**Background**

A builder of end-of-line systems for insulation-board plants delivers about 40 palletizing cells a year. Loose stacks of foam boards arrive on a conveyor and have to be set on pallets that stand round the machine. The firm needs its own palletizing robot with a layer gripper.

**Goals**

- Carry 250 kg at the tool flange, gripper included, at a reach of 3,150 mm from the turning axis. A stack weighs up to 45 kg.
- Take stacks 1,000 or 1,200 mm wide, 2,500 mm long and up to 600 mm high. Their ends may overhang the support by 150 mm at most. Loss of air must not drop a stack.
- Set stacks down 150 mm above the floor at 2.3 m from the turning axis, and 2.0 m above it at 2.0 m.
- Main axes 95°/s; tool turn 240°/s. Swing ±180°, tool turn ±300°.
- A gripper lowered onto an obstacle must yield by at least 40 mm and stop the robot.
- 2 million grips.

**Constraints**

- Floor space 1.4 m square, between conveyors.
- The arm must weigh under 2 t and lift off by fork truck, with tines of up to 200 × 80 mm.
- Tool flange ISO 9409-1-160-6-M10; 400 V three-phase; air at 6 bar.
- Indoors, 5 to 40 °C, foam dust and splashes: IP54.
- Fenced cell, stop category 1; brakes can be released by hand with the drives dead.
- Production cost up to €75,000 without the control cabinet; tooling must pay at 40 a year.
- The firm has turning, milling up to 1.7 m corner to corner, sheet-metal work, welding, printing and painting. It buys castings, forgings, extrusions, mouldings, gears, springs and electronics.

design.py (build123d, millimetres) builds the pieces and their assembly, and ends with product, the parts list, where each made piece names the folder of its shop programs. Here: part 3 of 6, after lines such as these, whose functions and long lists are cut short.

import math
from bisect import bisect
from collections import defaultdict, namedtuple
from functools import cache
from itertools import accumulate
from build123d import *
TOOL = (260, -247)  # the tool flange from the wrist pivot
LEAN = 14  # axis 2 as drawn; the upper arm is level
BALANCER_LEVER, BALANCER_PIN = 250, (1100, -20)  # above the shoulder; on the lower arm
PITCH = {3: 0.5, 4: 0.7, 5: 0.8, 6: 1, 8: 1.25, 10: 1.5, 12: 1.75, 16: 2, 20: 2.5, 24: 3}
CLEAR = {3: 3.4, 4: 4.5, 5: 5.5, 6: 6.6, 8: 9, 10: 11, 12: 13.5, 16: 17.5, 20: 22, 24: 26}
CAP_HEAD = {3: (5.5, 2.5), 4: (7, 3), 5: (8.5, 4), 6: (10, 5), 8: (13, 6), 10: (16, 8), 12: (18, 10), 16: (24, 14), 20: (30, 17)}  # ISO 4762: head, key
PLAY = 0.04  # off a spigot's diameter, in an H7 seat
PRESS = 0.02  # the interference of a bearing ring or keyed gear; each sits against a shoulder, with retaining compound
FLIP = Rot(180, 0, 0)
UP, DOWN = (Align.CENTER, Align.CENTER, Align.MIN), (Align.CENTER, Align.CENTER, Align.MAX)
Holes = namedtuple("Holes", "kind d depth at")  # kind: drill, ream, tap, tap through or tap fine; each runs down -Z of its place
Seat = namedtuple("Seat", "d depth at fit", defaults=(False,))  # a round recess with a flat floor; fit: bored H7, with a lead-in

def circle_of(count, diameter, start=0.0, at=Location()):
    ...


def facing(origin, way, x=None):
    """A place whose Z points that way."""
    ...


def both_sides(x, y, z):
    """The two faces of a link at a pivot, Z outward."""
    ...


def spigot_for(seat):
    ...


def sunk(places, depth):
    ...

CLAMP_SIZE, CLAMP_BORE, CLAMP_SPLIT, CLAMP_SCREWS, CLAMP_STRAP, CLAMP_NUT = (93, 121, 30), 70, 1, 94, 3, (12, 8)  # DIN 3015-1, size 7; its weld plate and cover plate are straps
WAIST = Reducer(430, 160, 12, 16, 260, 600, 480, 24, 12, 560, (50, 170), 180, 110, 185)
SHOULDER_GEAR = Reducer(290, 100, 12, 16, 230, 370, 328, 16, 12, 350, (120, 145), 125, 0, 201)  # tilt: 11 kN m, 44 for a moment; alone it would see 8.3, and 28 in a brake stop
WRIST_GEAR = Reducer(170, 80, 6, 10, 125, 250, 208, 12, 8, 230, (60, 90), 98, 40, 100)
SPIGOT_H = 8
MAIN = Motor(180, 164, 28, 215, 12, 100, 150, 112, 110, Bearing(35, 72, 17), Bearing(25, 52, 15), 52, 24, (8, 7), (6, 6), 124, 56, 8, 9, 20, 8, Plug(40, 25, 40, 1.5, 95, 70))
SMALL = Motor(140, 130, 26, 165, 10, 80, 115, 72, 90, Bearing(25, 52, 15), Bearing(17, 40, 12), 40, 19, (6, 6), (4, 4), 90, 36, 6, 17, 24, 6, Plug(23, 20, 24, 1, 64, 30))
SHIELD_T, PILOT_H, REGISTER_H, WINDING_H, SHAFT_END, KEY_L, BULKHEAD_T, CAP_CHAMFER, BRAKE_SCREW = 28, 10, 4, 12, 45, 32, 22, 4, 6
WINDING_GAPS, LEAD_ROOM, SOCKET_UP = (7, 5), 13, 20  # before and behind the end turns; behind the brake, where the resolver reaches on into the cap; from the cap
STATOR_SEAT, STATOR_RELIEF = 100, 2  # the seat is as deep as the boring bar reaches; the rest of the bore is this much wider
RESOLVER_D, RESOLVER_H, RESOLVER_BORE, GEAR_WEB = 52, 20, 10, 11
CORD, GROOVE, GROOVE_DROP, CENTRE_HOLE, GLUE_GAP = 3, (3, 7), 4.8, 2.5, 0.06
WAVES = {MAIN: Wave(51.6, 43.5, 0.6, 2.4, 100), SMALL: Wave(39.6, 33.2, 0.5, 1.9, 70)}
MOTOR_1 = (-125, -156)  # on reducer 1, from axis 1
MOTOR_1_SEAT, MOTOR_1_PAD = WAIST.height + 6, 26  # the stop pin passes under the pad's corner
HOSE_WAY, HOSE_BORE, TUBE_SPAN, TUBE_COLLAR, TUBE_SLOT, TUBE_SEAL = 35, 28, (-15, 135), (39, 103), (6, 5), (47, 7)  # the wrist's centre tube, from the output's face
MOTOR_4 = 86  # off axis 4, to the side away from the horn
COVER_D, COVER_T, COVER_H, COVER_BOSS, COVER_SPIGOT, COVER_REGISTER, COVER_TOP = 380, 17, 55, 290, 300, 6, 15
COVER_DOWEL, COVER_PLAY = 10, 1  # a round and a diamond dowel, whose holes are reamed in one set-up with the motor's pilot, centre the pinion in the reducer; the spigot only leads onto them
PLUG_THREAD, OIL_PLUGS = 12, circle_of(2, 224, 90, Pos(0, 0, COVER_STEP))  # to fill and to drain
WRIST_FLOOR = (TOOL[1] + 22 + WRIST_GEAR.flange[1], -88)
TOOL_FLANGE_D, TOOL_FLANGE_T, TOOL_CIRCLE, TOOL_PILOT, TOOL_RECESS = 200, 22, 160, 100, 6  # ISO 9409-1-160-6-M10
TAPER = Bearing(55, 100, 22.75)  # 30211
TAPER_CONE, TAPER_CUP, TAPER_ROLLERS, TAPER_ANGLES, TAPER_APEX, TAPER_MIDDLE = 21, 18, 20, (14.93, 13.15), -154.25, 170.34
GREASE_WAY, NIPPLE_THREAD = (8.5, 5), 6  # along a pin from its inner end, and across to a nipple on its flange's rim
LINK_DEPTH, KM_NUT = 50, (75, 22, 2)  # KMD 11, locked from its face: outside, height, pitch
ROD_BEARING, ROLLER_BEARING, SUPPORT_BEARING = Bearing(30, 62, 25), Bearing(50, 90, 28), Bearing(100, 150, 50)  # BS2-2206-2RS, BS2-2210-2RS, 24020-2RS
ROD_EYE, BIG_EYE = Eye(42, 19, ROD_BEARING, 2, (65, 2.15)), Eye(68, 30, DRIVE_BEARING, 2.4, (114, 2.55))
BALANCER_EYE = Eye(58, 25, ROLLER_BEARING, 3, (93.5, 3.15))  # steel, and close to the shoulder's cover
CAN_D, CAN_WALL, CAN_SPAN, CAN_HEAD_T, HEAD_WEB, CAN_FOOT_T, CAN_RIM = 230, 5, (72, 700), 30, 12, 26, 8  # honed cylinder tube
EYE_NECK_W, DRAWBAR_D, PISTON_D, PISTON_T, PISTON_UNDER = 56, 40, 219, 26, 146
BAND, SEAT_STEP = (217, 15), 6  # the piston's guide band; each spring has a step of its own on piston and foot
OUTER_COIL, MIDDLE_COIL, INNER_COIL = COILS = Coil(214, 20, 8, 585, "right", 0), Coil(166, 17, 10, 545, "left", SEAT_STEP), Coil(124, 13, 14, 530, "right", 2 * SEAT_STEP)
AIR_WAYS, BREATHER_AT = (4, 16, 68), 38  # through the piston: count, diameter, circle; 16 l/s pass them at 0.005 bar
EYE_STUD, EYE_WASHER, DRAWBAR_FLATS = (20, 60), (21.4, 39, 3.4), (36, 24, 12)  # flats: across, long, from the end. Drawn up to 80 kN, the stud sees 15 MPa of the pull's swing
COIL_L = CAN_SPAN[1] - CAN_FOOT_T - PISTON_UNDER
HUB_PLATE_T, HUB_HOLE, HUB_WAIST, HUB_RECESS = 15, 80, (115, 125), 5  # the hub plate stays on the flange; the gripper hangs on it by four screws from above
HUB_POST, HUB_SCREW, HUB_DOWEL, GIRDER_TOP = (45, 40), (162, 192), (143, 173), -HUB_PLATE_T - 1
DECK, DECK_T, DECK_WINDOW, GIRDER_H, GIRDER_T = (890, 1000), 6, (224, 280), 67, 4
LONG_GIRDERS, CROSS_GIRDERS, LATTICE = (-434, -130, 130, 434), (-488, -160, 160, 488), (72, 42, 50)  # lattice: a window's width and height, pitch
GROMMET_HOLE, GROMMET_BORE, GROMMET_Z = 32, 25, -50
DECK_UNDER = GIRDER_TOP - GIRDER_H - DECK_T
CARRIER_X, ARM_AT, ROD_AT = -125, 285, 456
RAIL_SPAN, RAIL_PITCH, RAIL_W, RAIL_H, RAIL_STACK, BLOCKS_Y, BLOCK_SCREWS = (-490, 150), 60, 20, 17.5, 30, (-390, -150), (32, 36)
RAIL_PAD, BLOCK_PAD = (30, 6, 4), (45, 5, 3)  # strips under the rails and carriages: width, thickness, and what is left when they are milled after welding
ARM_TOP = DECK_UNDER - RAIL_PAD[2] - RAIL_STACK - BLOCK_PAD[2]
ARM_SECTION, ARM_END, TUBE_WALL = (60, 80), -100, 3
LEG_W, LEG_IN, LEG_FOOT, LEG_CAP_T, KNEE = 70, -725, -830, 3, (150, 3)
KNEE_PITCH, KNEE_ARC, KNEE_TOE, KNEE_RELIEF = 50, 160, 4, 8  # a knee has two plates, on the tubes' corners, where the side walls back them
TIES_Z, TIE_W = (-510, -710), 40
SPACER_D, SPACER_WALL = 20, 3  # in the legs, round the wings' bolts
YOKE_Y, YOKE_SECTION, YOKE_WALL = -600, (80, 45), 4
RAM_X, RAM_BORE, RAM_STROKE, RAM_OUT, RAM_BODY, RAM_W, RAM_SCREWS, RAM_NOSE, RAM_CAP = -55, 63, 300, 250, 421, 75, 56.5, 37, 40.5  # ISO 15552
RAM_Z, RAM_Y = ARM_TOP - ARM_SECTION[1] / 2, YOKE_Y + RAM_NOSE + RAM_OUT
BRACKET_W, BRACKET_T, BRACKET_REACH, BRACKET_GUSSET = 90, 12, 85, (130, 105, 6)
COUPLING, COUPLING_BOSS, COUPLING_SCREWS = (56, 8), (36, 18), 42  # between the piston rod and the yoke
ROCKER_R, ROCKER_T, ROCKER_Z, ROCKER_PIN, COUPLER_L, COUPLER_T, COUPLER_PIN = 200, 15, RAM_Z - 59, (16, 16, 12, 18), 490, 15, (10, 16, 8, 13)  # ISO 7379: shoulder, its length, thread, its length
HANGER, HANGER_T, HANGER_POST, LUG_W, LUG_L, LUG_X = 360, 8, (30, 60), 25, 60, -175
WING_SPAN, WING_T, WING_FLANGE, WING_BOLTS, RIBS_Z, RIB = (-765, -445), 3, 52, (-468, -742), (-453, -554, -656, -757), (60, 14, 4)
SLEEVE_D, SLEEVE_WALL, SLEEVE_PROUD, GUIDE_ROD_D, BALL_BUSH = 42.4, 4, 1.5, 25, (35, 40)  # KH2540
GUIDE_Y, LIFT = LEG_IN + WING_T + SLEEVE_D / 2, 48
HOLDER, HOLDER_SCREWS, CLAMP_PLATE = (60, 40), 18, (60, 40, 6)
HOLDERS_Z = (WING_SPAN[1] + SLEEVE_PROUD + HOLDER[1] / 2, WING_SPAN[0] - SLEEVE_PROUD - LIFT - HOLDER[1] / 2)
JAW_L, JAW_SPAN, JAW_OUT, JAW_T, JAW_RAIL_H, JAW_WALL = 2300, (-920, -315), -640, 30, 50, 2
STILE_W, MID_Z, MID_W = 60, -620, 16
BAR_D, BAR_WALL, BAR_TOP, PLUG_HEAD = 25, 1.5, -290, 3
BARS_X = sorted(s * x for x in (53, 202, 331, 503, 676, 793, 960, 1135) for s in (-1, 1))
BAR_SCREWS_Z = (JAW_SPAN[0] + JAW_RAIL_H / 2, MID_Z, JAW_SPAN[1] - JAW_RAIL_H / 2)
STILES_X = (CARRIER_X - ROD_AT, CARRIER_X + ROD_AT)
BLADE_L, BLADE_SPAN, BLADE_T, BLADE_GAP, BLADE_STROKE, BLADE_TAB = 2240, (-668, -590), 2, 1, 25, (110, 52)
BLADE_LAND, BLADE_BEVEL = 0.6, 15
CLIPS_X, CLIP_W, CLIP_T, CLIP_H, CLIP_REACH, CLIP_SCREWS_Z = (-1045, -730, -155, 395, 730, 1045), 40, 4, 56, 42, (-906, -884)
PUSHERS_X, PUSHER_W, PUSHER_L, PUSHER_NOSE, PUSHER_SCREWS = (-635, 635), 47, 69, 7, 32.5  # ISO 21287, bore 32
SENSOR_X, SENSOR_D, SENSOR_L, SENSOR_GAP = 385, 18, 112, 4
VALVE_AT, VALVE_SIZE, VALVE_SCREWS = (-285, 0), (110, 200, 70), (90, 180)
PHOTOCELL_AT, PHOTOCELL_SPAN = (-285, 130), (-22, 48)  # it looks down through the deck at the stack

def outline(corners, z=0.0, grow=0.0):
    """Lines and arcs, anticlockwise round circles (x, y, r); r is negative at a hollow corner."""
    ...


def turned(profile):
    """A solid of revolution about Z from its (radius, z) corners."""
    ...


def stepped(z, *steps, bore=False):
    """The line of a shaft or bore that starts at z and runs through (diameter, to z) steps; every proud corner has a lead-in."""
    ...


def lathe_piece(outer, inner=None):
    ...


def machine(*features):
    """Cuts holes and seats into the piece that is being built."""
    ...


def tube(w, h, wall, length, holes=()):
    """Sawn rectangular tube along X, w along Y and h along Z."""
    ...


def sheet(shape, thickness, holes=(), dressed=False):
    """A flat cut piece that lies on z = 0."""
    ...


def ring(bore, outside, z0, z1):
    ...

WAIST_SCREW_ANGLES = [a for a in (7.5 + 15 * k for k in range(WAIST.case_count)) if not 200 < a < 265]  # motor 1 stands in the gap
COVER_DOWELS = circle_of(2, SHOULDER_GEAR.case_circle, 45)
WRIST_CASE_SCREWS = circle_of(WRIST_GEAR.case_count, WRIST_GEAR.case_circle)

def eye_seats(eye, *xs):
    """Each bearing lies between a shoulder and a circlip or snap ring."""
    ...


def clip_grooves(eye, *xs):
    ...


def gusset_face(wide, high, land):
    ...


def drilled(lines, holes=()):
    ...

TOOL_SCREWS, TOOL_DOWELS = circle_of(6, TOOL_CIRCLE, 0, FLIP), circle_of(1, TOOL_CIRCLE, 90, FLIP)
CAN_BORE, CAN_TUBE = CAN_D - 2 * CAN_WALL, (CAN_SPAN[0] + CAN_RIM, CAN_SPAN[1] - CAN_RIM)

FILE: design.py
CAN_PLUG = CAN_BORE - 0.4  # the ends centre in the tube, and are welded round their rims
SPIGOTS = [(c.outer - 2 * c.wire - 2, c.seat, c.seat + SEAT_STEP * (1 + (c == INNER_COIL))) for c in COILS]  # diameter, from, to
FOOT_SEAT, BAND_SPAN = CAN_SPAN[1] - CAN_FOOT_T, [PISTON_UNDER - PISTON_T / 2 + side * BAND[1] / 2 for side in (-1, 1)]
CAN_HEAD = (stepped(CAN_SPAN[0], (CAN_D, CAN_TUBE[0]), (CAN_PLUG, CAN_SPAN[0] + CAN_HEAD_T)),
            stepped(CAN_SPAN[0], (CLEAR[EYE_STUD[0]], CAN_SPAN[0] + HEAD_WEB), (CAP_HEAD[EYE_STUD[0]][0] + 2, CAN_SPAN[0] + CAN_HEAD_T), bore=True))
CAN_FOOT = (stepped(FOOT_SEAT - SPIGOTS[-1][2], *[(d, FOOT_SEAT - low) for d, low, _ in SPIGOTS[::-1]], (CAN_PLUG, CAN_TUBE[1]), (CAN_D, CAN_SPAN[1])),
            stepped(FOOT_SEAT - SPIGOTS[-1][2], (DRAWBAR_D + 4, CAN_SPAN[1]), bore=True))
JACK_HOLES = [Holes("tap fine", PLUG_THREAD, CAN_HEAD_T + 1, [Pos(60, 0, CAN_SPAN[0]) * FLIP])]  # for grease, and for a screw that holds the piston while the balancer is changed
PISTON = (stepped(PISTON_UNDER - PISTON_T, (PISTON_D, PISTON_UNDER), *[(d, PISTON_UNDER + high) for d, _, high in SPIGOTS]),
          stepped(PISTON_UNDER - PISTON_T, (26, PISTON_UNDER - PISTON_T + 17), (CLEAR[16], PISTON_UNDER + 4), (DRAWBAR_D + 0.1, PISTON_UNDER + SPIGOTS[-1][2]), bore=True))
BALANCER_L = (Vector(*BALANCER_PIN).rotate(Axis.Z, 90 - LEAN) - Vector(0, BALANCER_LEVER)).length
DRAWBAR_SPAN = (PISTON_UNDER + 4, BALANCER_L - CAN_SPAN[0] - EYE_WASHER[2])
DRAWBAR_HOLES = [Holes("tap", 16, 36, [Pos(0, 0, DRAWBAR_SPAN[0]) * FLIP]), Holes("tap", EYE_STUD[0], 38, [Pos(0, 0, DRAWBAR_SPAN[1])])]
FLATS_AT = DRAWBAR_SPAN[1] - DRAWBAR_FLATS[2] - DRAWBAR_FLATS[1] / 2

PISTON_HOLES = [Holes("drill", AIR_WAYS[1], PISTON_T + SPIGOTS[-1][2] + 1, circle_of(*AIR_WAYS[::2], 0, Pos(0, 0, PISTON_UNDER - PISTON_T) * FLIP))]
BREATHER = Pos(BREATHER_AT, 0, CAN_SPAN[1])
BREATHER_HOLES = [Holes("drill", 10.5, CAN_FOOT_T + SPIGOTS[-1][2] + 1, [BREATHER]), Holes("tap fine", PLUG_THREAD, 14, [BREATHER])]


def make_balancer_can():
    return ring(CAN_BORE, CAN_D, *CAN_TUBE)


def make_can_head():
    return drilled(CAN_HEAD, JACK_HOLES)


def make_can_foot():
    return drilled(CAN_FOOT, BREATHER_HOLES)


def make_balancer_piston():
    with BuildPart() as piston:
        add(lathe_piece(*PISTON))
        add(ring(BAND[0], CAN_D, *BAND_SPAN), mode=Mode.SUBTRACT)
        machine(*PISTON_HOLES)
    return piston.part


def make_drawbar():
    with BuildPart() as bar:
        with Locations((0, 0, DRAWBAR_SPAN[0])):
            Cylinder(DRAWBAR_D / 2, DRAWBAR_SPAN[1] - DRAWBAR_SPAN[0], align=UP)
        with Locations(*[(side * (DRAWBAR_FLATS[0] + DRAWBAR_D) / 2, 0, FLATS_AT) for side in (-1, 1)]):
            Box(DRAWBAR_D, DRAWBAR_D, DRAWBAR_FLATS[1], mode=Mode.SUBTRACT)
        machine(*DRAWBAR_HOLES)
    return bar.part


def balancer_eye_face():
    with BuildSketch() as face:
        Circle(BALANCER_EYE.r)
        with Locations((CAN_SPAN[0] / 2, 0)):
            Rectangle(CAN_SPAN[0], EYE_NECK_W)
        fillet(face.vertices().filter_by_position(Axis.X, 10, BALANCER_EYE.r - 1), 14)
    return face.sketch


EYE_HOLES = [Holes("tap through", EYE_STUD[0], CAN_SPAN[0] - ROLLER_BEARING.outside / 2 + 3, [facing((CAN_SPAN[0], 0, 0), (1, 0, 0))])]


def make_balancer_eye():
    with BuildPart() as eye:
        extrude(balancer_eye_face(), amount=BALANCER_EYE.half, both=True)
        machine(*eye_seats(BALANCER_EYE, 0), *EYE_HOLES)
        clip_grooves(BALANCER_EYE, 0)
    return eye.part


def coil(c):
    return ring(c.outer - 2 * c.wire, c.outer, 0, COIL_L - 2 * c.seat)


def make_outer_spring():
    return coil(OUTER_COIL)


def make_middle_spring():
    return coil(MIDDLE_COIL)


def make_inner_spring():
    return coil(INNER_COIL)


# ================================================================ servo motors: the flange's face is z = 0, the shaft points to +Z
Levels = namedtuple("Levels", "front stack_front stack_rear joint bulkhead brake back socket")


def levels(m):
    stack_front = -SHIELD_T - WINDING_H - WINDING_GAPS[0]
    joint = stack_front - m.stack - WINDING_H - WINDING_GAPS[1]
    brake = joint - BULKHEAD_T - m.brake_h
    return Levels(-SHIELD_T, stack_front, stack_front - m.stack, joint, joint - BULKHEAD_T, brake, brake - LEAD_ROOM, brake - LEAD_ROOM + SOCKET_UP)


def octagon(m):
    h, c = m.body / 2, m.body / 2 - m.corner
    return [(h, -c), (h, c), (c, h), (-c, h), (-h, c), (-h, -c), (-c, -h), (c, -h)]


def tie_circle(m):
    return m.stator / 2 + (m.body - m.corner) / math.sqrt(2)


def motor_block(m, z0, z1, bore):
    with BuildPart() as block:
        with BuildSketch(Plane.XY.offset(z0)):
            Polygon(*octagon(m), align=None)
        extrude(amount=z1 - z0)
        add(turned([(0, bore[0][1]), *bore, (0, bore[-1][1])]), mode=Mode.SUBTRACT)
    return block.part


def shield_lines(m):
    """The front shield's outer line, with the O-ring's groove in the pilot, and its bore."""
    rim, register = m.circle + 2.6 * m.screw, m.stator + STATOR_RELIEF - PLAY
    pilot, root = spigot_for(m.pilot) / 2, (m.pilot - GROOVE_DROP) / 2
    outer = [*stepped(-SHIELD_T - REGISTER_H, (register, 0))[:2], (register / 2, -SHIELD_T), (rim / 2, -SHIELD_T), (rim / 2, 0), (pilot, 0),
             (pilot, GROOVE[0]), (root, GROOVE[0]), (root, GROOVE[1]), (pilot, GROOVE[1]), *stepped(0, (2 * pilot, PILOT_H))[2:]]
    return outer, stepped(-SHIELD_T - REGISTER_H, (m.front.outside, m.front.width - SHIELD_T), (m.front.outside - 8, m.front.width - SHIELD_T + 2), (m.seal, PILOT_H), bore=True)


def shield_features(m):
    ties = circle_of(4, tie_circle(m), 45)
    return [Holes("drill", CLEAR[m.screw], SHIELD_T + 1, circle_of(4, m.circle, 45)), Seat(CAP_HEAD[m.tie][0] + 1, m.sink, ties), Holes("drill", CLEAR[m.tie], SHIELD_T + 1, ties)]


def front_shield(m):
    with BuildPart() as shield:
        add(lathe_piece(*shield_lines(m)))
        Box(m.flange, m.flange, 200, mode=Mode.INTERSECT)
        machine(*shield_features(m))
    return shield.part


def housing_bore(m):
    z = levels(m)
    return stepped(z.joint, (m.stator, z.joint + STATOR_SEAT), (m.stator + STATOR_RELIEF, z.front), bore=True)


def motor_housing(m):
    z = levels(m)
    with BuildPart() as housing:
        add(motor_block(m, z.joint, z.front, housing_bore(m)))
        with PolarLocations(tie_circle(m) / 2, 4, 45):
            Hole(CLEAR[m.tie] / 2 + 0.2)
    return housing.part


def brake_housing_lines(m):
    z = levels(m)
    return (stepped(z.joint, (m.stator - PLAY, z.joint + REGISTER_H))[1:],
            stepped(z.back, (m.stator - 6, z.bulkhead - REGISTER_H), (m.brake, z.bulkhead), (m.rear.outside - 8, z.joint - m.rear.width - WAVES[m].high), (m.rear.outside, z.joint + REGISTER_H), bore=True))


def socket_place(m):
    return facing((0, -m.body / 2, levels(m).socket), (0, -1, 0), (1, 0, 0))


def lead_place(m):
    return Pos(0, 8 - m.stator / 2)


def brake_housing_holes(m):
    z = levels(m)
    return [Holes("tap", m.tie, 18, circle_of(4, tie_circle(m), 45, Pos(0, 0, z.joint))), Holes("tap", 5, 14, circle_of(4, tie_circle(m), 45, Pos(0, 0, z.back) * FLIP)),
            Holes("tap", BRAKE_SCREW, 12, circle_of(3, m.brake - 14, 30, Pos(0, 0, z.bulkhead) * FLIP * Rot(0, 0, 180))), Holes("drill", 7, BULKHEAD_T + 2 * REGISTER_H + 1, [Pos(0, 0, z.joint + REGISTER_H) * lead_place(m)]),
            Holes("tap fine", m.plug.neck, (m.body - m.stator) / 2 + 6, [socket_place(m)])]


def brake_housing(m):
    z, (register, bore) = levels(m), brake_housing_lines(m)
    with BuildPart() as housing:
        add(motor_block(m, z.back, z.joint, [(r, min(at, z.joint)) for r, at in bore[:-2]] + [(m.rear.outside / 2, z.joint)]))
        add(lathe_piece([(register[0][0], z.joint), *register[1:]], [(m.rear.outside / 2, z.joint), *bore[-2:]]))
        machine(*brake_housing_holes(m))
    return housing.part


def cap_features(m):
    screws = circle_of(4, tie_circle(m), 45, Pos(0, 0, levels(m).back - m.cap) * FLIP)
    return [Seat(m.stator - 10, m.cap - 6, [Pos(0, 0, levels(m).back)]), Holes("drill", CLEAR[5], m.cap + 1, screws)]


def motor_cap(m):
    z = levels(m)
    with BuildPart() as cap:
        with BuildSketch(Plane.XY.offset(z.back - m.cap)):
            Polygon(*octagon(m), align=None)
        extrude(amount=m.cap)
        chamfer(cap.edges().group_by(Axis.Z)[0], CAP_CHAMFER)
        machine(*cap_features(m))
    return cap.part


def shaft_seats(m):
    """For the resolver, rear bearing, rotor, front bearing and input gear."""
    return RESOLVER_BORE + PRESS, m.rear.bore + PRESS / 2, m.front.bore + 3 + 3 * PRESS, m.front.bore + PRESS / 2, m.end + PRESS


def shaft_line(m):
    z, (resolver, rear, magnets, front, end) = levels(m), shaft_seats(m)
    return stepped(z.brake - RESOLVER_H, (resolver, z.brake), (m.rear.bore - 3, z.joint - m.rear.width), (rear, z.joint), (m.rear.bore + 6, z.stack_rear), (magnets, z.stack_front),
                   (m.front.bore + 9, z.front), (front, PILOT_H), (end, PILOT_H + SHAFT_END))


def keys(m):
    """DIN 6885 keys for the input gear and the brake's hub: width, height, length, the shaft's radius there, and z."""
    z = levels(m)
    return [(*m.key, KEY_L, m.end / 2, PILOT_H + SHAFT_END / 2), (*m.brake_key, 20, (m.rear.bore - 3) / 2, z.bulkhead - 16)]


def key_place(high, r, z):
    return facing((r - 0.58 * high, 0, z), (1, 0, 0), (0, 0, 1))


def parallel_key(wide, high, long):
    with BuildPart() as key:
        with BuildSketch():
            SlotOverall(long, wide)
        extrude(amount=high)
    return key.part


def draw_thread(m):
    """For the screw that draws the input gear against the shaft's shoulder."""
    return Holes("tap", m.draw, 18, [Pos(0, 0, PILOT_H + SHAFT_END)])


def motor_shaft(m):
    with BuildPart() as shaft:
        line, mouth = shaft_line(m), CENTRE_HOLE * math.tan(math.radians(30))
        add(lathe_piece(line, [(mouth, line[0][1]), (0, line[0][1] + CENTRE_HOLE), (0, line[-1][1] - CENTRE_HOLE), (mouth, line[-1][1])]))
        for wide, high, long, r, z in keys(m):
            with Locations(key_place(high, r, z)):
                add(parallel_key(wide, high, long), mode=Mode.SUBTRACT)
        machine(draw_thread(m))
    return shaft.part


def make_main_shield():
    return front_shield(MAIN)


def make_main_housing():
    return motor_housing(MAIN)


def make_main_brake_housing():
    return brake_housing(MAIN)


def make_main_cap():
    return motor_cap(MAIN)


def make_main_shaft():
    return motor_shaft(MAIN)


def make_small_shield():
    return front_shield(SMALL)


def make_small_housing():
    return motor_housing(SMALL)


def make_small_brake_housing():
    return brake_housing(SMALL)


def make_small_cap():
    return motor_cap(SMALL)


def make_small_shaft():
    return motor_shaft(SMALL)


# ================================================================ gripper
HUB_CORNERS = [(1, 1), (-1, 1), (-1, -1), (1, -1)]


def hub_plate_face():
    hollows = [(0, HUB_WAIST[1] + 150), (-HUB_WAIST[0] - 150, 0), (0, -HUB_WAIST[1] - 150), (HUB_WAIST[0] + 150, 0)]
    with BuildSketch() as face:
        add(Face(outline([corner for (x, y), hollow in zip(HUB_CORNERS, hollows) for corner in ((x * HUB_SCREW[0], y * HUB_SCREW[1], 18), (*hollow, -150))])))
        Circle(HUB_HOLE / 2, mode=Mode.SUBTRACT)
    return face.sketch


HUB_SCREWS, HUB_DOWELS = ([Pos(x * at[0], y * at[1]) for x, y in corners] for at, corners in ((HUB_SCREW, HUB_CORNERS), (HUB_DOWEL, HUB_CORNERS[::2])))
HUB_FEATURES = [
    Seat(TOOL_PILOT, HUB_RECESS, [Pos(0, 0, HUB_PLATE_T)], True),
    Holes("drill", CLEAR[10], HUB_PLATE_T + 1, TOOL_SCREWS),
    Holes("ream", 10, HUB_PLATE_T + 1, TOOL_DOWELS),
    Holes("drill", CLEAR[12], HUB_PLATE_T + 1, sunk(HUB_SCREWS, -HUB_PLATE_T)),
    Holes("ream", 8, HUB_PLATE_T + 1, sunk(HUB_DOWELS, -HUB_PLATE_T)),
]


def make_hub_plate():
    return sheet(hub_plate_face(), HUB_PLATE_T, HUB_FEATURES)


HUB_POST_AT = (LONG_GIRDERS[2] + (GIRDER_T + HUB_POST[0]) / 2, CROSS_GIRDERS[2] + (GIRDER_T + HUB_POST[0]) / 2)
HUB_POST_HOLES = [Holes(kind, d, depth, [Pos(x - HUB_POST_AT[0], y - HUB_POST_AT[1])]) for kind, d, depth, (x, y) in (("tap through", 12, HUB_POST[1] + 1, HUB_SCREW), ("ream", 8, 12, HUB_DOWEL))]


def make_hub_post():
    with BuildPart() as post:
        Box(HUB_POST[0], *HUB_POST, align=DOWN)
        machine(*HUB_POST_HOLES)
    return post.part


RAILS_X = (CARRIER_X - ARM_AT, CARRIER_X + ARM_AT)
RAIL_MIDDLE, RAIL_L = sum(RAIL_SPAN) / 2, RAIL_SPAN[1] - RAIL_SPAN[0]
RAIL_HOLES = [RAIL_PITCH * (k - (RAIL_L // RAIL_PITCH) / 2) for k in range(RAIL_L // RAIL_PITCH + 1)]
VALVE_HOLES = [(VALVE_AT[0] + x * VALVE_SCREWS[0] / 2, VALVE_AT[1] + y * VALVE_SCREWS[1] / 2) for x in (-1, 1) for y in (-1, 1)]
DECK_HOLES = [Holes("tap through", 5, DECK_T + 1, [Pos(s * x, s * (RAIL_MIDDLE + y), DECK_T) for s in (1, -1) for x in RAILS_X for y in RAIL_HOLES] + [Pos(x, y, DECK_T) for x, y in VALVE_HOLES])]


def deck_face():
    with BuildSketch() as face:
        RectangleRounded(*DECK, 8)
        with GridLocations(570, 648, 2, 2):
            RectangleRounded(200, 290, 25, mode=Mode.SUBTRACT)
        with Locations((-VALVE_AT[0], 0)):
            RectangleRounded(200, 280, 25, mode=Mode.SUBTRACT)
        RectangleRounded(*DECK_WINDOW, 25, mode=Mode.SUBTRACT)
        with GridLocations(1, 470, 1, 2):
            RectangleRounded(DECK_WINDOW[0], 110, 25, mode=Mode.SUBTRACT)
        with GridLocations(1, 820, 1, 2):
            RectangleRounded(DECK_WINDOW[0], 116, 25, mode=Mode.SUBTRACT)
        with Locations(PHOTOCELL_AT):
            Circle(SENSOR_D / 2 + 0.25, mode=Mode.SUBTRACT)
    return face.sketch


def make_deck_plate():
    return sheet(deck_face(), DECK_T, DECK_HOLES)


RAIL_PAD_HOLES = [Holes("drill", CLEAR[5], RAIL_PAD[2] + 1, [Pos(x, 0, RAIL_PAD[2]) for x in RAIL_HOLES])]


def make_rail_pad():
    """The lip is the rail's reference edge."""
    with BuildPart() as pad:
        Box(RAIL_L, *RAIL_PAD[:2], align=UP)
        with Locations((0, RAIL_W / 2, RAIL_PAD[2])):
            Box(RAIL_L, *RAIL_PAD[:2], align=(Align.CENTER, Align.MAX, Align.MIN), mode=Mode.SUBTRACT)
        machine(*RAIL_PAD_HOLES)
    return pad.part


def girder_face(length, crossings, slot_from, lattice=True):
    """A lattice of triangles between half-lap slots."""
    with BuildSketch() as face:
        Rectangle(length, GIRDER_H)
        with Locations(*[(x, slot_from * GIRDER_H / 2) for x in crossings]):
            Rectangle(GIRDER_T + 0.6, GIRDER_H, mode=Mode.SUBTRACT)  # two crossing girders meet on their slots' floors
        with BuildSketch(mode=Mode.PRIVATE) as window:
            Polygon((-LATTICE[0] / 2, -LATTICE[1] / 2), (LATTICE[0] / 2, -LATTICE[1] / 2), (0, LATTICE[1] / 2 + 3), align=None)
            fillet(window.vertices(), 5)
        for a, b in zip(crossings, crossings[1:]):
            count = int((b - a - 50) // LATTICE[2])
            for k in range(count):
                x = (a + b) / 2 + LATTICE[2] * (k - (count - 1) / 2)
                if not x:  # the middle window is round, for a grommet
                    with Locations((0, GROMMET_Z - GIRDER_TOP + GIRDER_H / 2)):
                        Circle(GROMMET_HOLE / 2, mode=Mode.SUBTRACT)
                elif lattice:
                    add(Pos(x, 0) * Rot(0, 0, 180 * k) * window.sketch, mode=Mode.SUBTRACT)
    return face.sketch


def make_long_girder():
    return sheet(girder_face(DECK[1], CROSS_GIRDERS, 1), GIRDER_T, dressed=True)


def make_inner_girder():
    # it leads the jaws' clamping moment into the hub posts, so its web is full
    return sheet(girder_face(DECK[1], CROSS_GIRDERS, 1, lattice=False), GIRDER_T, dressed=True)


def make_cross_girder():
    return sheet(girder_face(DECK[0], LONG_GIRDERS, -1), GIRDER_T, dressed=True)


RAM_HOLES = [(x * RAM_SCREWS / 2, y * RAM_SCREWS / 2) for x in (-1, 1) for y in (-1, 1)]


def ram_bracket_face():
    top, low = DECK_UNDER - RAM_Z, RAM_W / 2 + 6
    with BuildSketch() as face:
        Polygon((-BRACKET_REACH, -low), (BRACKET_W / 2, -low), (BRACKET_W / 2, top), (-BRACKET_REACH, top), align=None)  # it reaches under a girder, where a gusset takes its pull
        fillet(face.vertices().group_by(Axis.Y)[0], 10)
        Circle(22.75, mode=Mode.SUBTRACT)
    return face.sketch


BRACKET_HOLES = [Holes("drill", CLEAR[8], BRACKET_T + 1, [Pos(x, y, BRACKET_T) for x, y in RAM_HOLES])]


def make_ram_bracket():
    return sheet(ram_bracket_face(), BRACKET_T, BRACKET_HOLES)


def make_ram_gusset():
    return sheet(gusset_face(*BRACKET_GUSSET[:2], 8), BRACKET_GUSSET[2])


HANGER_DROP = DECK_UNDER - ROCKER_Z - ROCKER_PIN[1]


def rocker_hanger_face():
    with BuildSketch() as face:
        Polygon((HANGER / 2, 0), (-HANGER / 2, 0), (-HANGER / 2, -12), (-40, -HANGER_DROP), (40, -HANGER_DROP), (HANGER / 2, -12), align=None)
        with Locations((0, -HANGER_DROP)):
            Rectangle(HANGER_POST[0] + 0.6, 2 * HANGER_POST[1], mode=Mode.SUBTRACT)
        with Locations((-65, -42), (65, -42)):
            Circle(24, mode=Mode.SUBTRACT)
    return face.sketch


def make_rocker_hanger():
    return sheet(rocker_hanger_face(), HANGER_T)


HANGER_POST_HOLES, LUG_HOLES = ([Holes("tap", size, long + math.ceil(1.5 * PITCH[size]), [FLIP])] for _, _, size, long in (ROCKER_PIN, COUPLER_PIN))


def make_rocker_post():
    with BuildPart() as post:
        Cylinder(HANGER_POST[0] / 2, HANGER_POST[1], align=UP)
        machine(*HANGER_POST_HOLES)
    return post.part


def make_coupler_lug():
    with BuildPart() as lug:
        Box(LUG_W, LUG_W, LUG_L, align=UP)
        machine(*LUG_HOLES)
    return lug.part


def rocker_face():
    return Face(outline([(-ROCKER_R, 0, 11), (0, 0, 22), (ROCKER_R, 0, 11), (0, 0, 22)]))


ROCKER_HOLES = [Holes("ream", ROCKER_PIN[0] + 2, ROCKER_T + 1, [FLIP]), Holes("tap through", COUPLER_PIN[2], ROCKER_T + 1, [Pos(x, 0) * FLIP for x in (-ROCKER_R, ROCKER_R)])]


def make_rocker():
    return sheet(rocker_face(), ROCKER_T, ROCKER_HOLES)


def coupler_face():
    with BuildSketch() as face:
        SlotCenterToCenter(COUPLER_L, 16)
        with GridLocations(COUPLER_L, 1, 2, 1):
            Circle(14)
    return face.sketch


COUPLER_HOLES = [Holes("ream", COUPLER_PIN[0] + 2, COUPLER_T + 1, [Pos(x * COUPLER_L / 2, 0) * FLIP for x in (-1, 1)])]


def make_coupler():
    return sheet(coupler_face(), COUPLER_T, COUPLER_HOLES)


ARM_L, ARM_MIDDLE = ARM_END - LEG_IN, (ARM_END + LEG_IN) / 2
ARM_SCREWS = [(y - ARM_MIDDLE + a * BLOCK_SCREWS[1] / 2, b * BLOCK_SCREWS[0] / 2) for y in BLOCKS_Y for a in (-1, 1) for b in (-1, 1)]
ARM_HOLES = [Holes("drill", CLEAR[5], TUBE_WALL + 2, [Pos(x, y, ARM_SECTION[1] / 2) for x, y in ARM_SCREWS]),
             Holes("drill", 11, TUBE_WALL + 2, [Pos(x, y, -ARM_SECTION[1] / 2) * FLIP for x, y in ARM_SCREWS])]  # for the driver


def make_carrier_arm():
    return tube(*ARM_SECTION, TUBE_WALL, ARM_L, ARM_HOLES)


BLOCK_PAD_L, BLOCK_PAD_Y = BLOCKS_Y[1] - BLOCKS_Y[0] + 56, sum(BLOCKS_Y) / 2
BLOCK_PAD_HOLES = [Holes("drill", CLEAR[5], BLOCK_PAD[2] + 1, [Pos(x + ARM_MIDDLE - BLOCK_PAD_Y, y, BLOCK_PAD[2]) for x, y in ARM_SCREWS])]


def make_carriage_pad():
    with BuildPart() as pad:
        Box(BLOCK_PAD_L, BLOCK_PAD[0], BLOCK_PAD[2], align=UP)
        machine(*BLOCK_PAD_HOLES)
    return pad.part


LEG_L, LEG_MIDDLE, LEG_Y = ARM_TOP - LEG_FOOT, (ARM_TOP + LEG_FOOT) / 2, LEG_IN - LEG_W / 2
LEG_HOLES = [Holes("drill", SPACER_D + 0.25, LEG_W + 1, [Pos(z - LEG_MIDDLE, 0, LEG_W / 2) for z in WING_BOLTS])]


def make_leg_spacer():
    return ring(SPACER_D - 2 * SPACER_WALL, SPACER_D, -LEG_W, 0)


def make_carrier_leg():
    return tube(LEG_W, LEG_W, TUBE_WALL, LEG_L, LEG_HOLES)


def leg_cap_face():
    with BuildSketch() as face:
        RectangleRounded(LEG_W - 1, LEG_W - 1, 6)
        with Locations((0, 0)):
            RectangleRounded(LEG_W - 24, 26, 12, mode=Mode.SUBTRACT)  # hoses and leads run down the leg
    return face.sketch


def make_leg_cap():
    return sheet(leg_cap_face(), LEG_CAP_T)


def knee_face():
    """Its hollow edge runs out to two low toes, which ease the load into the tubes' walls."""
    toes = (KNEE_TOE, KNEE[0]), (KNEE[0], KNEE_TOE)
    with BuildSketch() as face:
        with BuildLine():
            Polyline(toes[0], (0, KNEE[0]), (0, KNEE_RELIEF), (KNEE_RELIEF, 0), (KNEE[0], 0), toes[1])
            RadiusArc(toes[1], toes[0], KNEE_ARC)
        make_face()
    return face.sketch


def make_knee_plate():
    return sheet(knee_face(), KNEE[1])


def make_carrier_tie():
    return tube(TIE_W, TIE_W, JAW_WALL, 2 * ARM_AT - LEG_W)


YOKE_L = 2 * ARM_AT - ARM_SECTION[0]
COUPLING_HOLES = [Pos(x * COUPLING_SCREWS / 2, y * COUPLING_SCREWS / 2) for x in (-1, 1) for y in (-1, 1)]
YOKE_HOLES = [Holes(kind, d, YOKE_WALL + 2, [Pos(RAM_X - CARRIER_X, 0, 0) * FLIP * p for p in places]) for kind, d, places in (("drill", 24, [Location()]), ("tap through", 5, COUPLING_HOLES))]


def make_carrier_yoke():
    with BuildPart() as yoke:
        with BuildSketch(Plane.YZ):
            Rectangle(*YOKE_SECTION, align=(Align.CENTER, Align.MIN))
            with Locations((0, YOKE_WALL)):
                Rectangle(YOKE_SECTION[0] - 2 * YOKE_WALL, YOKE_SECTION[1], align=(Align.CENTER, Align.MIN), mode=Mode.SUBTRACT)
        extrude(amount=YOKE_L / 2, both=True)
        machine(*YOKE_HOLES)
    return yoke.part


WING_H, WING_MIDDLE = WING_SPAN[1] - WING_SPAN[0], sum(WING_SPAN) / 2
WING_BACK, WING_CORNER = -LEG_W / 2 + 8, ROD_AT - ARM_AT + SLEEVE_D / 2  # from the leg's middle
WING_HOLES = [(0, z - WING_MIDDLE, CLEAR[12]) for z in WING_BOLTS] + [(SENSOR_X - ARM_AT, s * (MID_Z - WING_MIDDLE), SENSOR_D + 0.5) for s in (1, -1)]


def make_wing_plate():
    with BuildPart() as wing:
        with BuildSketch(Plane.XZ):
            Polygon((WING_BACK, 0), (WING_CORNER + WING_T, 0), (WING_CORNER + WING_T, WING_FLANGE), (WING_CORNER, WING_FLANGE), (WING_CORNER, WING_T), (WING_BACK, WING_T), align=None)
        extrude(amount=WING_H / 2, both=True)
        fillet(wing.edges().filter_by(Axis.Y).filter_by(lambda e: (e.center() - Vector(WING_CORNER, 0, WING_T)).length < 0.1), WING_T)
        fillet(wing.edges().filter_by(Axis.Y).filter_by(lambda e: (e.center() - Vector(WING_CORNER + WING_T, 0, 0)).length < 0.1), 2 * WING_T)
        for x, y, d in WING_HOLES:
            with Locations((x, y)):
                Hole(d / 2)
    return wing.part


def wing_rib_face():
    long = WING_CORNER - WING_T - LEG_W / 2 - 1
    with BuildSketch() as face:
        Polygon((0, 0), (long, 0), (long, RIB[1]), (0, RIB[0]), align=None)
    return face.sketch


def make_wing_rib():
    return sheet(wing_rib_face(), RIB[2])


SLEEVE_L = WING_H + 2 * SLEEVE_PROUD
SLEEVE_SEATS = Seat(*BALL_BUSH, both_sides(0, 0, SLEEVE_L / 2), True)


def make_guide_sleeve():
    with BuildPart() as sleeve:
        add(ring(SLEEVE_D - 2 * SLEEVE_WALL, SLEEVE_D, -SLEEVE_L / 2, SLEEVE_L / 2))
        machine(SLEEVE_SEATS)
    return sleeve.part


def clamp_plate_face():
    with BuildSketch() as face:
        RectangleRounded(*CLAMP_PLATE[:2], 8)
        Circle(CLEAR[12] / 2, mode=Mode.SUBTRACT)
    return face.sketch


def make_clamp_plate():
    return sheet(clamp_plate_face(), CLAMP_PLATE[2])


HOLDER_BACK, HOLDER_FRONT = JAW_OUT - GUIDE_Y, -GUIDE_ROD_D / 2 - 16
HOLDER_HOLES = [Holes("tap through", 12, -HOLDER_FRONT - 4, [facing((0, HOLDER_FRONT, 0), (0, -1, 0))]), Holes("ream", GUIDE_ROD_D, HOLDER[1] + 1, [Pos(0, 0, HOLDER[1] / 2)]),
                Holes("tap", 8, 20, [facing((x, HOLDER_BACK, 0), (0, 1, 0)) for x in (-HOLDER_SCREWS, HOLDER_SCREWS)])]


def make_rod_holder():
    with BuildPart() as holder:
        with Locations((0, (HOLDER_BACK + HOLDER_FRONT) / 2)):
            Box(HOLDER[0], HOLDER_BACK - HOLDER_FRONT, HOLDER[1])
        machine(*HOLDER_HOLES)
    return holder.part


GUIDE_ROD_L = HOLDERS_Z[0] - HOLDERS_Z[1] + HOLDER[1]


def make_guide_rod():
    with BuildPart() as part:
        Cylinder(GUIDE_ROD_D / 2 - 0.01, GUIDE_ROD_L)
    return part.part


# The jaw's tubes lie along X with +Z toward the stack.
BAR_PILOT, TAPPING_CLEAR, PUSHER_BOLTS = 3.9, 5.2, [(s * PUSHER_SCREWS / 2, s * PUSHER_SCREWS / 2) for s in (-1, 1)]
JAW_CLEAR = JAW_SPAN[1] - JAW_SPAN[0] - 2 * JAW_RAIL_H
JAW_MIDDLE = sum(JAW_SPAN) / 2
MID_ENDS = [(-JAW_L / 2 + JAW_T, STILES_X[0] - STILE_W / 2), (STILES_X[0] + STILE_W / 2, STILES_X[1] - STILE_W / 2), (STILES_X[1] + STILE_W / 2, JAW_L / 2 - JAW_T)]


def pilots(xs, z, y=0):
    return Holes("drill", BAR_PILOT, JAW_WALL + 2, [Pos(x, y, z) for x in xs])


def through_one_wall(d, spots):
    """A screw's head passes the inner wall and bears on the outer one."""
    return [Holes("drill", CAP_HEAD[d][0] + 0.5, JAW_WALL + 2, [Pos(x, y, JAW_T / 2) for x, y in spots]), Holes("drill", CLEAR[d], JAW_WALL + 2, [Pos(x, y, -JAW_T / 2) * FLIP for x, y in spots])]


TOP_RAIL_HOLES = [pilots(BARS_X, JAW_T / 2)]
BOTTOM_RAIL_HOLES = [*TOP_RAIL_HOLES, Holes("drill", BAR_PILOT, JAW_WALL + 2, [Pos(x, BAR_SCREWS_Z[0] - z, -JAW_T / 2) * FLIP for x in CLIPS_X for z in CLIP_SCREWS_Z]),
                     *through_one_wall(6, [(x + a, -b) for x in PUSHERS_X for a, b in PUSHER_BOLTS])]
END_STILE_HOLES = [pilots([MID_Z - JAW_MIDDLE], JAW_T / 2)]
STILE_HOLES = [*END_STILE_HOLES, *through_one_wall(8, [(z - JAW_MIDDLE, y) for z in HOLDERS_Z for y in (-HOLDER_SCREWS, HOLDER_SCREWS)])]
MID_HOLES = [[pilots([x - (a + b) / 2 for x in BARS_X if a < x < b], MID_W / 2)] for a, b in MID_ENDS]


def make_top_rail():
    return tube(JAW_RAIL_H, JAW_T, JAW_WALL, JAW_L, TOP_RAIL_HOLES)


def make_bottom_rail():
    return tube(JAW_RAIL_H, JAW_T, JAW_WALL, JAW_L, BOTTOM_RAIL_HOLES)


def make_end_stile():
    return tube(JAW_T, JAW_T, JAW_WALL, JAW_CLEAR, END_STILE_HOLES)


def make_guide_stile():
    return tube(STILE_W, JAW_T, JAW_WALL, JAW_CLEAR, STILE_HOLES)


def middle_rail(k):
    return tube(MID_W, MID_W, JAW_WALL, MID_ENDS[k][1] - MID_ENDS[k][0], MID_HOLES[k])


def make_short_middle_rail():
    return middle_rail(0)


def make_centre_middle_rail():
    return middle_rail(1)


def make_long_middle_rail():
    return middle_rail(2)


BAR_L, BAR_MIDDLE = BAR_TOP - JAW_SPAN[0] - 2 * PLUG_HEAD, (BAR_TOP + JAW_SPAN[0]) / 2
BAR_HOLES = [Holes("drill", 10, 7, [Pos(z - BAR_MIDDLE, 0, BAR_D / 2) for z in BAR_SCREWS_Z]), Holes("drill", TAPPING_CLEAR, 5, [Pos(z - BAR_MIDDLE, 0, -BAR_D / 2) * FLIP for z in BAR_SCREWS_Z])]


def make_contact_bar():
    with BuildPart() as bar:
        with BuildSketch(Plane.YZ):
            Circle(BAR_D / 2)
            Circle(BAR_D / 2 - BAR_WALL, mode=Mode.SUBTRACT)
        extrude(amount=BAR_L / 2, both=True)
        machine(*BAR_HOLES)
    return bar.part


BLADE_UNDER = JAW_SPAN[0] - BLADE_GAP - BLADE_T
TAB_Y = JAW_OUT - PUSHER_L - PUSHER_NOSE - BLADE_STROKE  # the tabs' inner face, with the blade drawn back
TAB_HOLE_Z = BAR_SCREWS_Z[0] - BLADE_UNDER


def angle_section(reach, high, thick):
    """A bent strip in the YZ plane: its corner's outside is the origin, one leg runs along +Y and one up."""
    with BuildSketch(Plane.YZ) as face:
        Polygon((0, 0), (reach, 0), (reach, thick), (thick, thick), (thick, high), (0, high), align=None)
        fillet(face.vertices().sort_by_distance((thick, thick))[0], thick)
        fillet(face.vertices().sort_by_distance((0, 0))[0], 2 * thick)
    return face.sketch


def blade_face():
    with BuildSketch() as face:
        with Locations((0, sum(BLADE_SPAN) / 2)):
            RectangleRounded(BLADE_L, BLADE_SPAN[1] - BLADE_SPAN[0], 8)
        with Locations(*[(x, BLADE_SPAN[0]) for x in CLIPS_X]):
            RectangleRounded(CLIP_W + 3, 2 * (JAW_OUT + 5 - BLADE_SPAN[0]), 2, mode=Mode.SUBTRACT)
    return face.sketch

def make_support_blade():
    with BuildPart() as blade:
        extrude(blade_face(), amount=BLADE_T)
        with Locations(*[(x, TAB_Y - BLADE_T) for x in PUSHERS_X]):
            add(extrude(angle_section(BLADE_SPAN[0] - TAB_Y + 2 * BLADE_T, BLADE_TAB[1], BLADE_T), amount=BLADE_TAB[0] / 2, both=True, mode=Mode.PRIVATE))
        with BuildSketch(Plane.YZ):  # the bevel finds the joint between two boards
            Polygon((BLADE_SPAN[1], BLADE_LAND), (BLADE_SPAN[1], BLADE_LAND + 2), (BLADE_SPAN[1] - 2 / math.tan(math.radians(BLADE_BEVEL)), BLADE_LAND + 2), align=None)
        extrude(amount=BLADE_L, both=True, mode=Mode.SUBTRACT)
        machine(Holes("drill", CLEAR[8], BLADE_T + 1, [facing((x, TAB_Y, TAB_HOLE_Z), (0, 1, 0)) for x in PUSHERS_X]))
    return blade.part


CLIP_UNDER = BLADE_UNDER - CLIP_T


def make_blade_clip():
    with BuildPart() as clip:
        extrude(angle_section(CLIP_REACH, CLIP_H, CLIP_T), amount=CLIP_W / 2, both=True)
        machine(Holes("drill", TAPPING_CLEAR, CLIP_T + 1, [facing((0, 0, z - CLIP_UNDER), (0, -1, 0)) for z in CLIP_SCREWS_Z]))
    return clip.part


# ================================================================ standard parts and bought units
def socket_in(z, key, deep):
    with Locations((0, 0, z - deep)):
        add(Solid.extrude(Face(Wire.make_polygon([Vector(key / math.sqrt(3), 0).rotate(Axis.Z, 60 * k) for k in range(6)])), (0, 0, deep + 1)), mode=Mode.SUBTRACT)


def shank(d, length):
    return [(0, -length), (d / 2 - 0.5, -length), (d / 2, 0.5 - length), (d / 2, 0)]


@cache
def cap_screw(d, length):
    head, key = CAP_HEAD[d]
    with BuildPart() as screw:
        add(turned([*shank(d, length), (head / 2, 0), (head / 2, 0.9 * d), (head / 2 - 0.1 * d, d), (0, d)]))
        socket_in(d, key, 0.55 * d)
    return screw.part


def hexagon(flats, z0, z1, bore=0):
    with BuildPart() as part:
        with BuildSketch(Plane.XY.offset(z0)):
            RegularPolygon(flats / 2, 6, major_radius=False)
            if bore:
                Circle(bore / 2, mode=Mode.SUBTRACT)
        extrude(amount=z1 - z0)
    return part.part


def prevailing_nut():
    """ISO 7040 M12: the collar holds the nylon ring."""
    with BuildPart() as nut:
        add(hexagon(18, 0, 10.8, 12))
        add(turned([(6, 10.8), (8.45, 10.8), (8.45, 13.2), (7.2, 14.4), (6, 14.4)]))
    return nut.part


def hex_bolt(d, length, flats, high):
    with BuildPart() as bolt:
        add(hexagon(flats, 0, high))
        add(turned([*shank(d, length), (0, 0)]))
    return bolt.part


def tapping_screw():
    with BuildPart() as screw:
        add(turned([(0, -13), (0.5, -13), (2.4, -9.2), (2.4, 0), (4.55, 0), (4.55, 2.3), (3, 4), (0, 4)]))
        socket_in(4, 3.5, 2)
    return screw.part


def set_screw(d, length):
    with BuildPart() as screw:
        add(turned([*shank(d, length), (0, 0)]))
        socket_in(0, d / 2, d / 2)
    return screw.part


def shoulder_screw(shoulder, long, size, thread_l):
    head, high = {10: (16, 7), 16: (24, 11)}[shoulder]
    with BuildPart() as screw:
        add(turned([*shank(size, thread_l), (shoulder / 2 - 0.01, 0), (shoulder / 2 - 0.01, long), (head / 2, long), (head / 2, long + high), (0, long + high)]))
        socket_in(long + high, shoulder / 2, 0.55 * high)
    return screw.part


def screw_plug():
    with BuildPart() as plug:
        add(turned([*shank(PLUG_THREAD, 12), (8.5, 0), (8.5, 3), (0, 3)]))
        socket_in(3, 6, 7)
    return plug.part


def breather():
    with BuildPart() as plug:
        add(turned([*shank(PLUG_THREAD, 10), (7, 0), (7, 6), (5, 13), (0, 13)]))
        add(hexagon(17, 0, 5))
    return plug.part


def grease_nipple():
    with BuildPart() as nipple:
        add(turned([*shank(NIPPLE_THREAD, 5), (2.4, 0), (2.4, 6), (3.25, 7.5), (3.25, 8.5), (2, 10.5), (0, 10.5)]))
        add(hexagon(7, 0, 3))
    return nipple.part


CLAMP_HOLES = [facing((0, side * CLAMP_SCREWS / 2, 0), (1, 0, 0), (0, 1, 0)) for side in (-1, 1)]


def clamp_half():
    """The harness runs along Z, and the screws along X."""
    with BuildPart() as half:
        Box(*CLAMP_SIZE)
        Cylinder(CLAMP_BORE / 2, CLAMP_SIZE[2], mode=Mode.SUBTRACT)
        split(bisect_by=Plane.YZ.offset(CLAMP_SPLIT / 2))
        backs = sunk(CLAMP_HOLES, -CLAMP_SIZE[0] / 2)
        machine(Seat(CLEAR[6], CLAMP_SIZE[0] / 2, backs), Seat(CLAMP_NUT[0] + 0.4, CLAMP_NUT[1] + 1, backs))
    return half.part


def clamp_strap(nuts):
    """The cover plate, or with nuts the weld plate; its face on the clamp is z = 0."""
    with BuildPart() as strap:
        Box(*CLAMP_SIZE[1:], CLAMP_STRAP, align=DOWN)
        with GridLocations(CLAMP_SCREWS, 1, 2, 1):
            if nuts:
                Cylinder(CLAMP_NUT[0] / 2, CLAMP_NUT[1], align=UP)
            Cylinder((6 if nuts else CLEAR[6]) / 2, 30, mode=Mode.SUBTRACT)
    return strap.part


def grommet():
    r, hole, t = GROMMET_BORE / 2, GROMMET_HOLE / 2, GIRDER_T / 2
    half = [(hole, t), (hole + 2, t), (hole + 1, t + 3), (r, t + 3)]
    return turned([*half, *[(x, -z) for x, z in half[::-1]]])


def tube_plug(w, h, wall):
    """h is None for a round tube. The ribs are 1 larger when free, and are drawn as the tube bends them"""
    layers = [(0, PLUG_HEAD, PLUG_HEAD, Mode.ADD), (wall + 1.2, 0, 11, Mode.ADD), *((wall, z, 0.9, Mode.ADD) for z in (-4, -8)), (wall + 2.7, 0, 11, Mode.SUBTRACT)]
    with BuildPart() as plug:
        for inset, top, deep, mode in layers:
            with BuildSketch(Plane.XY.offset(top)):
                RectangleRounded(w - 2 * inset, h - 2 * inset, max(2 * wall - inset, 0.5)) if h else Circle(w / 2 - inset)
            extrude(amount=-deep, mode=mode)
    return plug.part


def dowel(d, length):
    return turned([(0, 0), (0.4 * d, 0), (d / 2, 0.1 * d), (d / 2, length - 0.1 * d), (0.4 * d, length), (0, length)])


def diamond_pin(d, length):
    """The lower half is a round shank, a press fit in a reamed hole. The head is relieved along X, and slides into its hole on two lands."""
    with BuildPart() as pin:
        add(dowel(d + PRESS * (1.5 if d > 18 else 1), length))
        with BuildSketch(Plane.XY.offset(length / 2), mode=Mode.PRIVATE) as head:
            Polygon((0.35 * d, 0), (0, 0.72 * d), (-0.35 * d, 0), (0, -0.72 * d), align=None)
            Circle((d - PRESS) / 2, mode=Mode.INTERSECT)
        with BuildSketch(Plane.XY.offset(length / 2)):
            Circle(d)
            add(head.sketch_local, mode=Mode.SUBTRACT)
        extrude(amount=length / 2, mode=Mode.SUBTRACT)
    return pin.part


def o_ring(bore):
    with BuildPart() as part:
        Torus((bore + CORD) / 2, CORD / 2)
    return part.part


def lip_seal(bore, outside, wide, lip=0.5):
    r, h = bore / 2, (outside + 0.3 - bore) / 2
    corners = [(0.22, 0), (0.95, 0), (1, 0.1), (1, 1), (0.75, 1), (0.75, 0.3), (0.35, 0.3), (0.35, 0.95), (0.2, 0.95), (-lip / h, 0.72), (0.2, 0.3)]
    return turned([(r + a * h, b * wide) for a, b in corners])


def wave_washer(w):
    turns, rise = [math.radians(10 * k) for k in range(36)], (w.high - w.sheet) / 2
    rims = [Edge.make_spline([(d / 2 * math.cos(a), d / 2 * math.sin(a), rise + rise * math.cos(3 * a)) for a in turns], periodic=True) for d in (w.bore, w.outside)]
    with BuildPart() as washer:
        extrude(Face.make_surface_from_curves(*rims), amount=w.sheet, dir=(0, 0, 1))
    return washer.part


def circlip(eye):
    with BuildPart() as clip:
        add(ring(eye.bearing.outside - 7, eye.groove[0], 0, eye.clip))
        with Locations((eye.groove[0] / 2, 0)):
            Box(20, 14 if eye == BIG_EYE else 8, 10, mode=Mode.SUBTRACT)
    return clip.part


def bearing_ring(b, outer):
    """The inner ring carries the row of balls or rollers, which runs in the outer ring's groove."""
    r, h, w = b.bore / 2, (b.outside - b.bore) / 2, b.width
    gap = 0.04 * outer
    track = [(r + 0.32 * h + gap, 0), (r + 0.32 * h + gap, 0.2 * w - gap), (r + 0.6 * h + gap, 0.2 * w - gap), (r + 0.76 * h + gap, 0.38 * w - gap)]
    track += [(x, w - z) for x, z in track[::-1]]
    return turned([*track, (r + h * outer, w), (r + h * outer, 0)])


def taper_cup():
    slope = math.tan(math.radians(TAPER_ANGLES[0]))
    return turned([(0.04 - TAPER_APEX * slope, 0), (TAPER.outside / 2 - 1, 0), (TAPER.outside / 2, 1), (TAPER.outside / 2, TAPER_CUP), (0.04 + (TAPER_CUP - TAPER_APEX) * slope, TAPER_CUP)])


def taper_cone():
    half, long = math.radians(TAPER_ANGLES[0] - TAPER_ANGLES[1]), 0.68 * TAPER_CONE
    slope = math.tan(math.radians(TAPER_ANGLES[1]) - half)
    front, low, high = (TAPER.width - f * TAPER_CONE for f in (1, 0.87, 0.19))
    r_low, r_high = ((z - TAPER_APEX) * slope + 0.3 for z in (low, high))
    with BuildPart() as cone:
        add(turned([(TAPER.bore / 2, front), (r_low + 1, front), (r_low + 1, low - 1), (r_low, low - 1), (r_high, high), (r_high + 3.5, high), (r_high + 3.5, TAPER.width), (TAPER.bore / 2, TAPER.width)]))
        with Locations(*[Rot(0, 0, 360 * k / TAPER_ROLLERS) * Pos(0, 0, TAPER_APEX) * Rot(0, TAPER_ANGLES[1], 0) * Pos(0, 0, TAPER_MIDDLE) for k in range(TAPER_ROLLERS)]):
            Cone((TAPER_MIDDLE - long / 2) * math.tan(half), (TAPER_MIDDLE + long / 2) * math.tan(half), long)
    return cone.part


def km_nut():
    with BuildPart() as nut:
        add(ring(TAPER.bore, KM_NUT[0], 0, KM_NUT[1]))
        with PolarLocations(KM_NUT[0] / 2, 4):
            Box(6, 7, 3 * KM_NUT[1], mode=Mode.SUBTRACT)
        machine(Seat(3, 3, circle_of(4, (KM_NUT[0] + TAPER.bore) / 2, 45, Pos(0, 0, KM_NUT[1]))))  # the sockets of its locking screws
    return nut.part


# A cycloidal reducer: the output carrier with its two rows of main bearing balls, the case with the ring of pins, and the input gear.
GEAR_INSIDE = {WAIST: ((66, 86), 98, 150, 352), SHOULDER_GEAR: ((38, 100), 125, 125, 290), WRIST_GEAR: ((32, 47), 56, 84, 140)}  # ball rows, step, top, diameter above the step
GEAR_INPUT = {WAIST: (MAIN, MOTOR_1, MOTOR_1_SEAT, 100), SHOULDER_GEAR: (MAIN, (0, 0), SHOULDER_GEAR.flange[1] + COVER_H, 75),
              WRIST_GEAR: (SMALL, (0, MOTOR_4), WRIST_FLOOR[1] - TOOL[1] - TOOL_FLANGE_T, 58)}  # motor, its place and face, the gear's end
GEAR_SEAL, GEAR_LIP = 10, 1.1  # the seal's section, and how far its lip is bent


def carrier_line(g, gap=0.0):
    rows, step, top, upper = GEAR_INSIDE[g]
    r = g.output / 2 + gap
    balls = [p for z in rows for p in ((r, z - 7 - gap), (r + 6, z - 3 - gap), (r + 6, z + 3 + gap), (r, z + 7 + gap))]
    return [(r, 0), *balls, (r, step + gap)] + ([(upper / 2 + gap, step + gap), (upper / 2 + gap, top + gap)] if top > step else [])


def gear_output(g):
    top = GEAR_INSIDE[g][2]
    with BuildPart() as output:
        add(turned([(g.hollow / 2, -SPIGOT_H), *stepped(-SPIGOT_H, (spigot_for(g.spigot), 0))[:2], (spigot_for(g.spigot) / 2, 0), *carrier_line(g), (g.hollow / 2, top)]))
        screws = circle_of(g.out_count, g.out_circle, 15, FLIP)
        if g.hollow:
            machine(Seat(g.out_screw, 2.2 * g.out_screw, screws))
        else:
            machine(Seat(CLEAR[g.out_screw], top + 1, screws), Seat(46, top - GEAR_INPUT[g][3] + 2, [Pos(0, 0, top)]))
        machine(Seat(GEAR_DOWELS[g][0], 22, circle_of(1, g.out_circle, GEAR_DOWELS[g][1], FLIP)))
        if g == WRIST_GEAR:
            machine(Seat(*TUBE_SEAL, [Pos(0, 0, -SPIGOT_H) * FLIP]))
    return output.part


def gear_case(g):
    m, (x, y), face, end = GEAR_INPUT[g]
    low, high = g.flange
    start = GEAR_START[g]
    with BuildPart() as case:
        add(ring(g.hollow or 40, g.case, low, high))
        add(ring(g.hollow or 40, spigot_for(g.pilot), start, max(high, g.height)))
        if g == WAIST:
            with BuildSketch(Plane.XY.offset(face)):
                with Locations((x, y)):
                    RectangleRounded(m.flange + 6, m.flange + 6, 16)
            extrude(amount=-MOTOR_1_PAD)
            with BuildSketch(Plane.XY.offset(low)):
                with Locations(*[Rot(0, 0, a) * Pos(g.case_circle / 2 + 20, 0) for a in WAIST_SCREW_ANGLES]):
                    SlotCenterToCenter(40, 42)
            extrude(amount=WAIST_SCREW_SEAT - low, mode=Mode.SUBTRACT)
            machine(Seat(m.pilot, PILOT_H + 1, [Pos(x, y, face)], True), Seat(m.screw, 24, circle_of(4, m.circle, 45, Pos(x, y, face))))
        add(turned([(0, 0), *carrier_line(g, 0.1), (0, GEAR_INSIDE[g][2] + 0.1)]), mode=Mode.SUBTRACT)
        machine(Seat(g.output + 2 * GEAR_SEAL, GEAR_SEAL, [Pos(0, 0, start) * FLIP]), Seat(CLEAR[g.case_screw], high - low + 1, [Pos(0, 0, high) * p for p in CASE_SCREWS[g]]))
        machine(Seat(2 * m.end - 2.5 - 4 * (m == SMALL), face - end + 1, [Pos(x, y, face)]) if g.hollow else Seat(COVER_SPIGOT, high - g.height, [Pos(0, 0, high)], True))
        if g == SHOULDER_GEAR:
            machine(Seat(COVER_DOWEL, 16, sunk(COVER_DOWELS, -high)))
        machine(*[seat for p in CASE_PLUGS[g] for seat in (Seat(18, 2, sunk([p], -2)), Seat(PLUG_THREAD, 13, [p]))])
    return case.part


def gear_input(g):
    """In the motor's own frame; its teeth are not drawn."""
    m, _, face, end = GEAR_INPUT[g]
    wide, high, long, r, z = keys(m)[0]
    with BuildPart() as gear:
        add(turned([(m.end / 2, PILOT_H), (m.end - 2 - 2 * (m == SMALL), PILOT_H), (m.end - 2 - 2 * (m == SMALL), face - end), (0, face - end), (0, PILOT_H + SHAFT_END + 1), (m.end / 2, PILOT_H + SHAFT_END + 1)]))
        with Locations((0, 0, PILOT_H)):
            Box(r + 0.42 * high + 0.2, wide, SHAFT_END, align=(Align.MIN, Align.CENTER, Align.MIN), mode=Mode.SUBTRACT)
        machine(*[Seat(d, face - end - to, [Pos(0, 0, face - end)]) for d, to in ((CAP_HEAD[m.draw][0] + 1, PILOT_H + SHAFT_END + GEAR_WEB), (CLEAR[m.draw], PILOT_H))])
    return gear.part


WAIST_SCREW_SEAT = 125
GEAR_START = {WAIST: WAIST.flange[0] - 4, SHOULDER_GEAR: 12, WRIST_GEAR: 12}
GEAR_DOWELS = {WAIST: (16, 0), SHOULDER_GEAR: (12, 0), WRIST_GEAR: (8, 45)}
CASE_PLUGS = {WAIST: [facing((1.5 - WAIST.case / 2, 0, 148), (-1, 0, 0)), Rot(0, 0, 165) * Pos(262, 0, WAIST.flange[0]) * FLIP], SHOULDER_GEAR: [],
              WRIST_GEAR: circle_of(1, WRIST_GEAR.case_circle, 75, Pos(0, 0, WRIST_GEAR.flange[0]) * FLIP)}  # to fill and to drain
CASE_SCREWS = {WAIST: [Rot(0, 0, a) * Pos(WAIST.case_circle / 2, 0, 0) for a in WAIST_SCREW_ANGLES], SHOULDER_GEAR: circle_of(SHOULDER_GEAR.case_count, SHOULDER_GEAR.case_circle, 11.25),
               WRIST_GEAR: WRIST_CASE_SCREWS}
